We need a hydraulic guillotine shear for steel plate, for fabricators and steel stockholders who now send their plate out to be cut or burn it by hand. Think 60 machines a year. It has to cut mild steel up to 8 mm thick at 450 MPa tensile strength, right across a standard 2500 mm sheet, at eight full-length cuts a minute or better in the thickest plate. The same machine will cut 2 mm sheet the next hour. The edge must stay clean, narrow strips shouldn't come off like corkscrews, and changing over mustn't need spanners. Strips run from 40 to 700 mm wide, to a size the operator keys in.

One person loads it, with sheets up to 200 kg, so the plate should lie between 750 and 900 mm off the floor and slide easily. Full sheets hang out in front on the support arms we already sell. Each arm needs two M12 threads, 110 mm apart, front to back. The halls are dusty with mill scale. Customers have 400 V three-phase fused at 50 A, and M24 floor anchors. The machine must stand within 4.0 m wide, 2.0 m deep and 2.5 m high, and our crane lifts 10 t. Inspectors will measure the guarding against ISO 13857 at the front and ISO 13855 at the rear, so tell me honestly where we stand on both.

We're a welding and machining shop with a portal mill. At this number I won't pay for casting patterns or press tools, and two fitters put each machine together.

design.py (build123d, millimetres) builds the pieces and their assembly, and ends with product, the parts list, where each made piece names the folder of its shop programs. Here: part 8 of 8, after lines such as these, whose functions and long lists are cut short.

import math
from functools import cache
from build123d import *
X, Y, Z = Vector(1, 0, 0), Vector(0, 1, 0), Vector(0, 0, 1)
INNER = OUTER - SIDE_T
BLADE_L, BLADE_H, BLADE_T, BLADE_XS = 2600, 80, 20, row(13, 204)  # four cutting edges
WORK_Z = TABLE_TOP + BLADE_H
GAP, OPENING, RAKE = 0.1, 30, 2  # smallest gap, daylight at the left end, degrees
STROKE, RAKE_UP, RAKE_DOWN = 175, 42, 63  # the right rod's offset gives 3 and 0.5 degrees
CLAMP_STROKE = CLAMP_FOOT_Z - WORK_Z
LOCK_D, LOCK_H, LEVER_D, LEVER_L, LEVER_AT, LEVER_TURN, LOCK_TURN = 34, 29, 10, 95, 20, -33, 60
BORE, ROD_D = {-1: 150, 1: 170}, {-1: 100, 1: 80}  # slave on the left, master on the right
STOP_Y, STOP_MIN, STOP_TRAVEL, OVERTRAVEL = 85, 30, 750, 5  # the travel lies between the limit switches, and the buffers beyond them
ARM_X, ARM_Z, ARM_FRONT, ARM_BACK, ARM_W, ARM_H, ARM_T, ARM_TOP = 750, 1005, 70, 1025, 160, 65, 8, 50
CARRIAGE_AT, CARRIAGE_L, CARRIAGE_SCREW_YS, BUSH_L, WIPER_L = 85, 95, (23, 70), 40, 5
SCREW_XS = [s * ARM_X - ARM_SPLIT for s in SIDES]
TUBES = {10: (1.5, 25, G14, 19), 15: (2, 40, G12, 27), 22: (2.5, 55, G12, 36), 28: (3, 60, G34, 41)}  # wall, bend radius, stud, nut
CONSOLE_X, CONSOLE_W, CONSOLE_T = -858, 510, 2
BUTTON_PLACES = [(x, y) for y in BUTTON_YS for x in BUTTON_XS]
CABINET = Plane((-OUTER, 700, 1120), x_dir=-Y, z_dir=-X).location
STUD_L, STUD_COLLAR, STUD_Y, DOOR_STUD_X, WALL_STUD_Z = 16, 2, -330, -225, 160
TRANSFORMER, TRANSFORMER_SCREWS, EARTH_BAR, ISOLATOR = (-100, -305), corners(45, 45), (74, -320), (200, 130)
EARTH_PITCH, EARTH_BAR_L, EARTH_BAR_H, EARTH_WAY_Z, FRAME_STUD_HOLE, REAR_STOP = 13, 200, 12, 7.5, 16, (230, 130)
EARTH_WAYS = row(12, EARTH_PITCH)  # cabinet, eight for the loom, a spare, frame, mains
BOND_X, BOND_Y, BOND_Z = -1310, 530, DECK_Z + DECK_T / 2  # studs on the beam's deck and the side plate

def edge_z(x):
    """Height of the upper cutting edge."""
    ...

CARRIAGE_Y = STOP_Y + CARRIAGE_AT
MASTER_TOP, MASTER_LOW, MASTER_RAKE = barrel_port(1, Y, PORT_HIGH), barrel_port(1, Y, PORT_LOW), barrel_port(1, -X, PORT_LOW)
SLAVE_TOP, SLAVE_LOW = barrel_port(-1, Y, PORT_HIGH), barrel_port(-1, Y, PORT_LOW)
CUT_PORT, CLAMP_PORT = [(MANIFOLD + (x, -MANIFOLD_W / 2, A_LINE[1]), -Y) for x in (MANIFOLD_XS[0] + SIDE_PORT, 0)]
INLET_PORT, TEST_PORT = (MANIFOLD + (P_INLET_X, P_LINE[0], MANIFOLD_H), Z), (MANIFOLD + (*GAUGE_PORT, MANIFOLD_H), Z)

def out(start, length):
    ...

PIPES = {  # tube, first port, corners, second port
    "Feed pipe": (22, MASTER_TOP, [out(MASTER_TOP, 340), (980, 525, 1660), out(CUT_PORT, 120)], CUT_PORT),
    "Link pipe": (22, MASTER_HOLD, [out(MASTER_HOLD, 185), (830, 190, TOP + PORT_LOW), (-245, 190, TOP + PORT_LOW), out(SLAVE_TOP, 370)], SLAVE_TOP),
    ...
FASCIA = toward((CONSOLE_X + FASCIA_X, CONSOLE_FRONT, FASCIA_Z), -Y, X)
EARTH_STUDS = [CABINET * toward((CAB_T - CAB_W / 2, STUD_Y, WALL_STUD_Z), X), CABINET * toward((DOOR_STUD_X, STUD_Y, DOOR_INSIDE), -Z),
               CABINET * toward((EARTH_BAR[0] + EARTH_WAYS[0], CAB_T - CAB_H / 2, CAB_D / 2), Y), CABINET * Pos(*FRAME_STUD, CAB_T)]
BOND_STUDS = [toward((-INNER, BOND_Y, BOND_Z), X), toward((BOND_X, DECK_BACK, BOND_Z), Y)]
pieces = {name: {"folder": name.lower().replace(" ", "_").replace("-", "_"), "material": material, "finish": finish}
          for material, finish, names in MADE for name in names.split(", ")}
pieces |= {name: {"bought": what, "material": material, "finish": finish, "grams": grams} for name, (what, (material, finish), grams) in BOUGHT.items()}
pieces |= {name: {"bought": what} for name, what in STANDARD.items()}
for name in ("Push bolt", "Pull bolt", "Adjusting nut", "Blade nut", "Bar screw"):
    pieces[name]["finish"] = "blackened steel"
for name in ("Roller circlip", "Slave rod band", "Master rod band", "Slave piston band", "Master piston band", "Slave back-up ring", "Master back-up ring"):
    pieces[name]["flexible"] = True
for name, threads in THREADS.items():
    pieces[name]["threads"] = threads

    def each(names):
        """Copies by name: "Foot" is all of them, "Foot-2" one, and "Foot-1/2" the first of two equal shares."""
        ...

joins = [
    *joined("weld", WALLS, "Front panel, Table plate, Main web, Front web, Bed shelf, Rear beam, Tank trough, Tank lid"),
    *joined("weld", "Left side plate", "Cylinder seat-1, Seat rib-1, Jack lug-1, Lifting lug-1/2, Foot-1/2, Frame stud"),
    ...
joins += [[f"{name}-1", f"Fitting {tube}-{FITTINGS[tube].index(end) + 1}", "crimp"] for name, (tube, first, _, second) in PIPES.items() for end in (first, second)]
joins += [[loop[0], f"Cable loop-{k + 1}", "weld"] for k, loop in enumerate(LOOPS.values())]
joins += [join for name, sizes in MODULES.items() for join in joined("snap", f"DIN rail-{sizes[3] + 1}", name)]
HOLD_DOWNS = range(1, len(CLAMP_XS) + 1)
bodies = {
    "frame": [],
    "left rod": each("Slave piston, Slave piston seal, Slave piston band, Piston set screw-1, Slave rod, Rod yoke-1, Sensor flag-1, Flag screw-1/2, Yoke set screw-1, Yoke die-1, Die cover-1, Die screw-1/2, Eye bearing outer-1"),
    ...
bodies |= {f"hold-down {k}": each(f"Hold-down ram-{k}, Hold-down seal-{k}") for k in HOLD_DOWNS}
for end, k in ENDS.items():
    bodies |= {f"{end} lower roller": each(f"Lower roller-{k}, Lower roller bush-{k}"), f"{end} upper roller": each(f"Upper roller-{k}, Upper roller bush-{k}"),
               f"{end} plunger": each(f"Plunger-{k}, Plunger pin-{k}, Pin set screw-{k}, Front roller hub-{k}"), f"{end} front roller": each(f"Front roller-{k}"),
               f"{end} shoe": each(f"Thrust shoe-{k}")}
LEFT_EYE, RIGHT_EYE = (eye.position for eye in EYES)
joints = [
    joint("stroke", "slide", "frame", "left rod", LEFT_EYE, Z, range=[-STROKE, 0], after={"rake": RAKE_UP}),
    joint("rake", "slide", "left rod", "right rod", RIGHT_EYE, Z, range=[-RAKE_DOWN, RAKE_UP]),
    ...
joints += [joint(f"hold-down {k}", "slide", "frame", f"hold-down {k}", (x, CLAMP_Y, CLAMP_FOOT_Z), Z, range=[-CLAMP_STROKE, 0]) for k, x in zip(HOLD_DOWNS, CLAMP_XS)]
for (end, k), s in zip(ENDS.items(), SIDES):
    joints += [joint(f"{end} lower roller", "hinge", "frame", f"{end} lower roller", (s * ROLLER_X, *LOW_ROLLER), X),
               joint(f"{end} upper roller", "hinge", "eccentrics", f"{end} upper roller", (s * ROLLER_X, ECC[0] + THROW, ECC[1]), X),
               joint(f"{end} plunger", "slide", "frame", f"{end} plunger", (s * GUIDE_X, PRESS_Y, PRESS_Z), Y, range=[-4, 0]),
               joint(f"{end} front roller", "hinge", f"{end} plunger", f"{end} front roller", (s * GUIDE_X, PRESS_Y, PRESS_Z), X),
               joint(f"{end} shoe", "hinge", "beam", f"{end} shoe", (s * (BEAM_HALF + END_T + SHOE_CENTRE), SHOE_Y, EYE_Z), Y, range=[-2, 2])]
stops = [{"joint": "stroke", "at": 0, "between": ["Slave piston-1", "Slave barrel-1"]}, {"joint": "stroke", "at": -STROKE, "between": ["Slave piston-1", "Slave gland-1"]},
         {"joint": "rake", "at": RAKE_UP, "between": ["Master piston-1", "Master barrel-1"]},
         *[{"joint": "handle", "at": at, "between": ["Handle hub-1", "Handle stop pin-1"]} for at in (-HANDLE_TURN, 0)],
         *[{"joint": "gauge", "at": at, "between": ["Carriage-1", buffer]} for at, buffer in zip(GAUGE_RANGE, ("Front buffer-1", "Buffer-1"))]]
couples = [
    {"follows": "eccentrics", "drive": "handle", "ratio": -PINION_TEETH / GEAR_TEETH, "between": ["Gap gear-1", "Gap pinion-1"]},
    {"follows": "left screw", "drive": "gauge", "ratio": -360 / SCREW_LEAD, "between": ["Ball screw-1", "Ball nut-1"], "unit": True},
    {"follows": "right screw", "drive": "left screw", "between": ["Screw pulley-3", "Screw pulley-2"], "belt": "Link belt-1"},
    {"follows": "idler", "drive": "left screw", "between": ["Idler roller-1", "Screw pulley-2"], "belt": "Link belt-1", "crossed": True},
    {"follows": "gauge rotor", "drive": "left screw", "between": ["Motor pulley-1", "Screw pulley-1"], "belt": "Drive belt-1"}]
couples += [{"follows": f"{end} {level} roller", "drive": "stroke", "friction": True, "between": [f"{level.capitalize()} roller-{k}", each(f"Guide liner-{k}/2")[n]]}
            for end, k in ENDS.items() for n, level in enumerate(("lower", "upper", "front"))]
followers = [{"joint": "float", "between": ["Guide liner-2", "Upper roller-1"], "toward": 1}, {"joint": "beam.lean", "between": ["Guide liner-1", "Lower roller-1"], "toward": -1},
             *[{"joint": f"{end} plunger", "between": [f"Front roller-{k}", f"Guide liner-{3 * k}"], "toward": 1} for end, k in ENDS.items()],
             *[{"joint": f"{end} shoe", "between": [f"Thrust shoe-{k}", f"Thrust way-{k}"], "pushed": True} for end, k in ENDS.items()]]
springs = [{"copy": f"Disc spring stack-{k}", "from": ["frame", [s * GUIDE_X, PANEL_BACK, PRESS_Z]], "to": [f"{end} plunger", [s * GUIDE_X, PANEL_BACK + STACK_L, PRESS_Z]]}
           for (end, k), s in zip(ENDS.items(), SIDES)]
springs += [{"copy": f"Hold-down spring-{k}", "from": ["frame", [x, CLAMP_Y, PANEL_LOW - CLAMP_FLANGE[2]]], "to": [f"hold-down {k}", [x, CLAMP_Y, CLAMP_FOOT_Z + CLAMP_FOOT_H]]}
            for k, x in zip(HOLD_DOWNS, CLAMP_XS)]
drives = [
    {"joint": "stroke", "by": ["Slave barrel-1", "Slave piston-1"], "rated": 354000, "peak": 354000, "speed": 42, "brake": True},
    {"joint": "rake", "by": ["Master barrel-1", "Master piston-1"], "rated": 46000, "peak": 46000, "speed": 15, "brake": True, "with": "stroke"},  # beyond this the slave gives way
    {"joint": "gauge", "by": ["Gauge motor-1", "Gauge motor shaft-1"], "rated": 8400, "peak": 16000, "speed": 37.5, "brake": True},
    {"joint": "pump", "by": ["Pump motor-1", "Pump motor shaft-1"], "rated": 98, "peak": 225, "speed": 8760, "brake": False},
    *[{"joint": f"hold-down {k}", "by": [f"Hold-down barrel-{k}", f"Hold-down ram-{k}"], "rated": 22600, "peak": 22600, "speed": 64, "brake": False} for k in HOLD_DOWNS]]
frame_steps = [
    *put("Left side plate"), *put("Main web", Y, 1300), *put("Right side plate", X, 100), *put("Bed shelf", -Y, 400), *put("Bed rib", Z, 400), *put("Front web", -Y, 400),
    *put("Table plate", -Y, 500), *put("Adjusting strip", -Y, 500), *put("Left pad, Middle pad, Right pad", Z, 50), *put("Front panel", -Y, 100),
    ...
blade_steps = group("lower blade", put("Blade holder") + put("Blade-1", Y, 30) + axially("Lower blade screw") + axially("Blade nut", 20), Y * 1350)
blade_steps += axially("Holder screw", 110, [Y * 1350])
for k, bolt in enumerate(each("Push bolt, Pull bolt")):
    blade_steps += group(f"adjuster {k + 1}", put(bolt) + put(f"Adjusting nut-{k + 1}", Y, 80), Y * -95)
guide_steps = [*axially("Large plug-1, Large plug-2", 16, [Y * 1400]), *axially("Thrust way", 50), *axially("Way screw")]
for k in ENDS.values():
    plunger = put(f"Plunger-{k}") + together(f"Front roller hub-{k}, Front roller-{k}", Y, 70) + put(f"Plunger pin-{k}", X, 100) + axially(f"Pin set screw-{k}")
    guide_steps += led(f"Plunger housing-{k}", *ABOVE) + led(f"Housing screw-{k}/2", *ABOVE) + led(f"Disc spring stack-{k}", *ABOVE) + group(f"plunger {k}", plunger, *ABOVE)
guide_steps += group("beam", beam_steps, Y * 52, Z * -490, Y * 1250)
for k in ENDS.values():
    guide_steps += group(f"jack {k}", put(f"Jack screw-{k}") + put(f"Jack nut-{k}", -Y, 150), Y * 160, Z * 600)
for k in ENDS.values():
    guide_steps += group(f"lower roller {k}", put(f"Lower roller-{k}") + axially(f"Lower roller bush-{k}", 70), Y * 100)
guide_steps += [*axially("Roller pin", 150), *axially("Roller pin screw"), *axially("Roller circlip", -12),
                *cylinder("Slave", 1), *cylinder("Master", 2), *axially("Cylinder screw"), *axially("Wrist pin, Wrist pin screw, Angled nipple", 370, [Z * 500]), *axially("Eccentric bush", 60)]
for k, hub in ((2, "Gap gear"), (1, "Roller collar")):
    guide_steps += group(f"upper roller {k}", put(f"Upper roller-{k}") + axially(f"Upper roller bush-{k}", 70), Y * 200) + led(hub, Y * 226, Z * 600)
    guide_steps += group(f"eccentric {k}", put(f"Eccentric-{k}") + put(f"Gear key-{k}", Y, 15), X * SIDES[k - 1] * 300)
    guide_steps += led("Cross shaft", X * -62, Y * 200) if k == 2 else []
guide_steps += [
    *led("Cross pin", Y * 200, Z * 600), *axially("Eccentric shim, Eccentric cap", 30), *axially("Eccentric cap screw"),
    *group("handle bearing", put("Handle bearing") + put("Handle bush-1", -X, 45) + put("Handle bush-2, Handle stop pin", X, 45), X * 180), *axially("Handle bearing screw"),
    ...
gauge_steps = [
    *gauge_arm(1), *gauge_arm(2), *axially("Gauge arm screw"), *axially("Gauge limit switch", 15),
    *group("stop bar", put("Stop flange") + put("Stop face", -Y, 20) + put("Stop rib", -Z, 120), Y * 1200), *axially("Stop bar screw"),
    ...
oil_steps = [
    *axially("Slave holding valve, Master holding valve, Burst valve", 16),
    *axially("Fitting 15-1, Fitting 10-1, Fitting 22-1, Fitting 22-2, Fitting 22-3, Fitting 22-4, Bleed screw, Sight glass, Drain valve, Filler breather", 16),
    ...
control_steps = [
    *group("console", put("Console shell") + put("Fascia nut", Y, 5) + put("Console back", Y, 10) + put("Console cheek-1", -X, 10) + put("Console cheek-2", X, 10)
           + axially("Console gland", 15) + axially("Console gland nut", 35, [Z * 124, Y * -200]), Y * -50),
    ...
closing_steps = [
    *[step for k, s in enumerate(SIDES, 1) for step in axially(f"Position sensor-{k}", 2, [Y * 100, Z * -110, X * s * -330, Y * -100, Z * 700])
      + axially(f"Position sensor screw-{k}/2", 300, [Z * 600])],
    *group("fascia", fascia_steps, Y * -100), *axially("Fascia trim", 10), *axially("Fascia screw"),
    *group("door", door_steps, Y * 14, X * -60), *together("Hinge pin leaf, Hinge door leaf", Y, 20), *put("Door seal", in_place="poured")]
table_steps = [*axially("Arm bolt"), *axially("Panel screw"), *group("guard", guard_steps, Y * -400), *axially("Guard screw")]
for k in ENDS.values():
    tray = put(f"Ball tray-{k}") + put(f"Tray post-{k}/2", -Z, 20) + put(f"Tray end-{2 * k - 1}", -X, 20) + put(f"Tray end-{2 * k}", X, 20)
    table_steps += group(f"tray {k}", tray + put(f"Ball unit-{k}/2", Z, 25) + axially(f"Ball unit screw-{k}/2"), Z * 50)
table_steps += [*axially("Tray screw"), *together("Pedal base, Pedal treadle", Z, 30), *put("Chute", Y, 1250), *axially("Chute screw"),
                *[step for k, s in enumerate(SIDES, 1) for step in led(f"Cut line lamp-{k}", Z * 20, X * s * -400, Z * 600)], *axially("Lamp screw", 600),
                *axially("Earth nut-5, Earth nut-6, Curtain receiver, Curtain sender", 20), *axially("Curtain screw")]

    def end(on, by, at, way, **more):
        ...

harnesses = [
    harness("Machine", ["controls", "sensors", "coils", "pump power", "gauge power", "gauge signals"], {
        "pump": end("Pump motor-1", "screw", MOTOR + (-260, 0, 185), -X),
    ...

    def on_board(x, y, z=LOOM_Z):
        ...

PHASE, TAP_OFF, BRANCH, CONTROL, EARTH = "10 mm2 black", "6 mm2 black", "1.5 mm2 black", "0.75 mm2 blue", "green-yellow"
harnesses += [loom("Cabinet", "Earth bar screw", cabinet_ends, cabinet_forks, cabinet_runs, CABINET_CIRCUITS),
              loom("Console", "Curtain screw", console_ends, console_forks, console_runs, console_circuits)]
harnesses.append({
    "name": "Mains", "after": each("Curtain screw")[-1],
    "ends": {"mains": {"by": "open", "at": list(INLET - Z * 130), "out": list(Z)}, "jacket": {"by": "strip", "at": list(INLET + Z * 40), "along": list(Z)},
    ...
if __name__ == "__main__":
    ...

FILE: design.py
    harnesses.append({
        "name": "Door earth", "after": "Earth nut-1",
        "ends": {tag: end(f"Earth stud-{k + 1}", "ring M6", (place * Pos(0, 0, STUD_COLLAR)).position, Z, row=list((place * Pos(0, 0, 1)).position - place.position))
                 for k, (tag, place) in enumerate(zip(("wall", "door"), EARTH_STUDS))},
        "runs": [["wall", 260, list((CABINET * Pos(-245, STUD_Y + 115, 190)).position), "door"]],
        "wires": [["PE", "wall.1", "door.1", f"6 mm2 {EARTH} flex", 0]]})

    harnesses.append({
        "name": "Beam earth", "after": "Earth nut-6",
        "ends": {tag: end(copy, "ring M6", (place * Pos(0, 0, STUD_COLLAR)).position, -Z, row=list(across))
                 for tag, copy, place, across in zip(("frame", "beam"), each("Earth stud")[3:], BOND_STUDS, (X, Y))},
        "runs": [["frame", 420, [(BOND_X - INNER) / 2, BOND_Y, BOND_Z - 180], "beam"]],
        "wires": [["PE", "frame.1", "beam.1", f"6 mm2 {EARTH} flex", 0]]})

    for name, stud_copy, k, way, leaving, across in (("Cabinet earth", "Earth stud-3", 2, EARTH_WAYS[0], X, Z), ("Frame earth", "Frame stud-1", 3, EARTH_WAYS[-2], Y, -X)):
        harnesses.append({
            "name": name, "after": f"Earth nut-{k + 1}",
            "ends": {"bar": end("Earth bar-1", "ferrule", on_board(EARTH_BAR[0] + way, EARTH_BAR[1] - 6, EARTH_WAY_Z), -Z),
                     "stud": end(stud_copy, "ring M6", (EARTH_STUDS[k] * Pos(0, 0, STUD_COLLAR)).position, leaving, row=list(across))},
            "runs": [["bar", 125, list(on_board(EARTH_BAR[0] + way, EARTH_BAR[1] - 35, EARTH_WAY_Z)), "stud"]], "wires": [["PE", "bar.1", "stud.1", f"10 mm2 {EARTH} flex", 0]]})

    PRESSURE, CUT_FORCE = 180, 330000  # bar; N for 8 mm of 450 MPa at 2 degrees
    LINK_PRESSURE = round(PRESSURE * (BORE[1] / BORE[-1]) ** 2)  # between the cylinders, when the cut is at the left end
    clamped, released = ({f"hold-down {k}": at for k in HOLD_DOWNS} for at in (-CLAMP_STROKE, 0))
    product = {
        "name": "Hydraulic guillotine plate shear 8 x 2500",
        "yearly": 60,
        "pieces": pieces, "bodies": bodies, "joins": joins, "joints": joints, "stops": stops,
        "loops": [{"between": ["die", "eye rings"], "type": "ball", "at": list(RIGHT_EYE), "axis": list(Y)}],
        "couples": couples, "followers": followers, "springs": springs, "drives": drives,

        "tools": [{"on": "Upper blade-1", "at": [0, GAP, edge_z(0)], "payload_kg": 0}, {"on": "Stop face-1", "at": [0, STOP_Y, WORK_Z], "payload_kg": 0}],
        "fills": [{"in": "Tank trough-1", "of": "mineral oil", "litres": 320}],
        "carries": [{"on": each("Ball tray"), "newtons": 2500}],
        "stands": False, "mounted": each("Foot"),
        "order": frame_steps + blade_steps + guide_steps + gauge_steps + oil_steps + control_steps + table_steps + closing_steps,
        "harnesses": harnesses,
        "show": [
            {"move": {"rake": RAKE_UP, "pump": 360}, "seconds": 0.6}, {"move": {"rake": -15, "lock": LOCK_TURN, "pump": 720}, "seconds": 0.7},
            {"move": {"handle": -200, "gauge": 400}, "seconds": 1.3}, {"move": {"lock": 0}, "seconds": 0.3},
            {"move": {"pedal": 3.2, **clamped, "pump": 1080}, "seconds": 0.5}, {"move": {"stroke": -112, "pump": 1800}, "seconds": 1.4},
            {"move": {"stroke": 0, "pedal": 0, "pump": 2160}, "seconds": 0.8}, {"move": {**released, "pump": 2520}, "seconds": 0.4}],
        "spec": {
            "grams": 8000000,
            "size": [3390, 1710, 2250], "volts": 400, "watts": 16000,
            "mates": [["Manifold-1", "NG10 subplate"], ["Manifold-1", "G3/4 port", *map(list, INLET_PORT)], ["Manifold-1", "G1/2 port", *map(list, CUT_PORT)],
                      ["Master barrel-1", "G1/2 port", *map(list, MASTER_TOP)], ["Slave barrel-1", "G1/2 port", *map(list, SLAVE_TOP)],
                      ["Bell housing-1", "IEC 160 B5 bell"], ["Bell housing-1", "SAE B mount"], ["Carriage-1", "nut housing 25", [SCREW_XS[0], CARRIAGE_Y + CARRIAGE_L, ARM_Z], list(Y)],
                      ["Fascia-1", "22 hole", list((FASCIA * Pos(*BUTTON_PLACES[0], CONSOLE_T)).position), list(-Y)]],
            "work": [{"drive": "stroke", "by": "fluid", "out": "stroke", "travel": STROKE, "newtons": CUT_FORCE, "rated": 354000},
                     {"drive": "hold-down 1", "by": "fluid", "out": "hold-down 1", "travel": CLAMP_STROKE, "newtons": 20000, "rated": 22600},
                     {"drive": "gauge", "by": "motor", "out": "gauge", "travel": STOP_TRAVEL, "newtons": 1000, "rated": 8400}],
            "loads": [{"on": "Blade-1", "newtons": CUT_FORCE, "way": [0, 0, -1], "at": [0, -BLADE_T / 2, WORK_Z]},
                      {"on": "Upper blade-1", "newtons": CUT_FORCE, "way": [0, 0, 1], "at": [0, BLADE_T / 2, edge_z(0)]},
                      {"in": "Slave barrel-1", "bar": LINK_PRESSURE}, *[{"in": copy, "bar": PRESSURE} for copy in each("Master barrel, Hold-down barrel-1, Manifold")]],
            "flows": [{"of": "oil", "bar": LINK_PRESSURE if name in ("Link pipe", "Rake pipe") else PRESSURE, "in": list(out(first, -5)), "out": list(out(second, -5)),
                       "bore": min(tube - 2 * TUBES[tube][0], TUBES[tube][2] - 6) - 1} for name, (tube, first, _, second) in PIPES.items()]}}
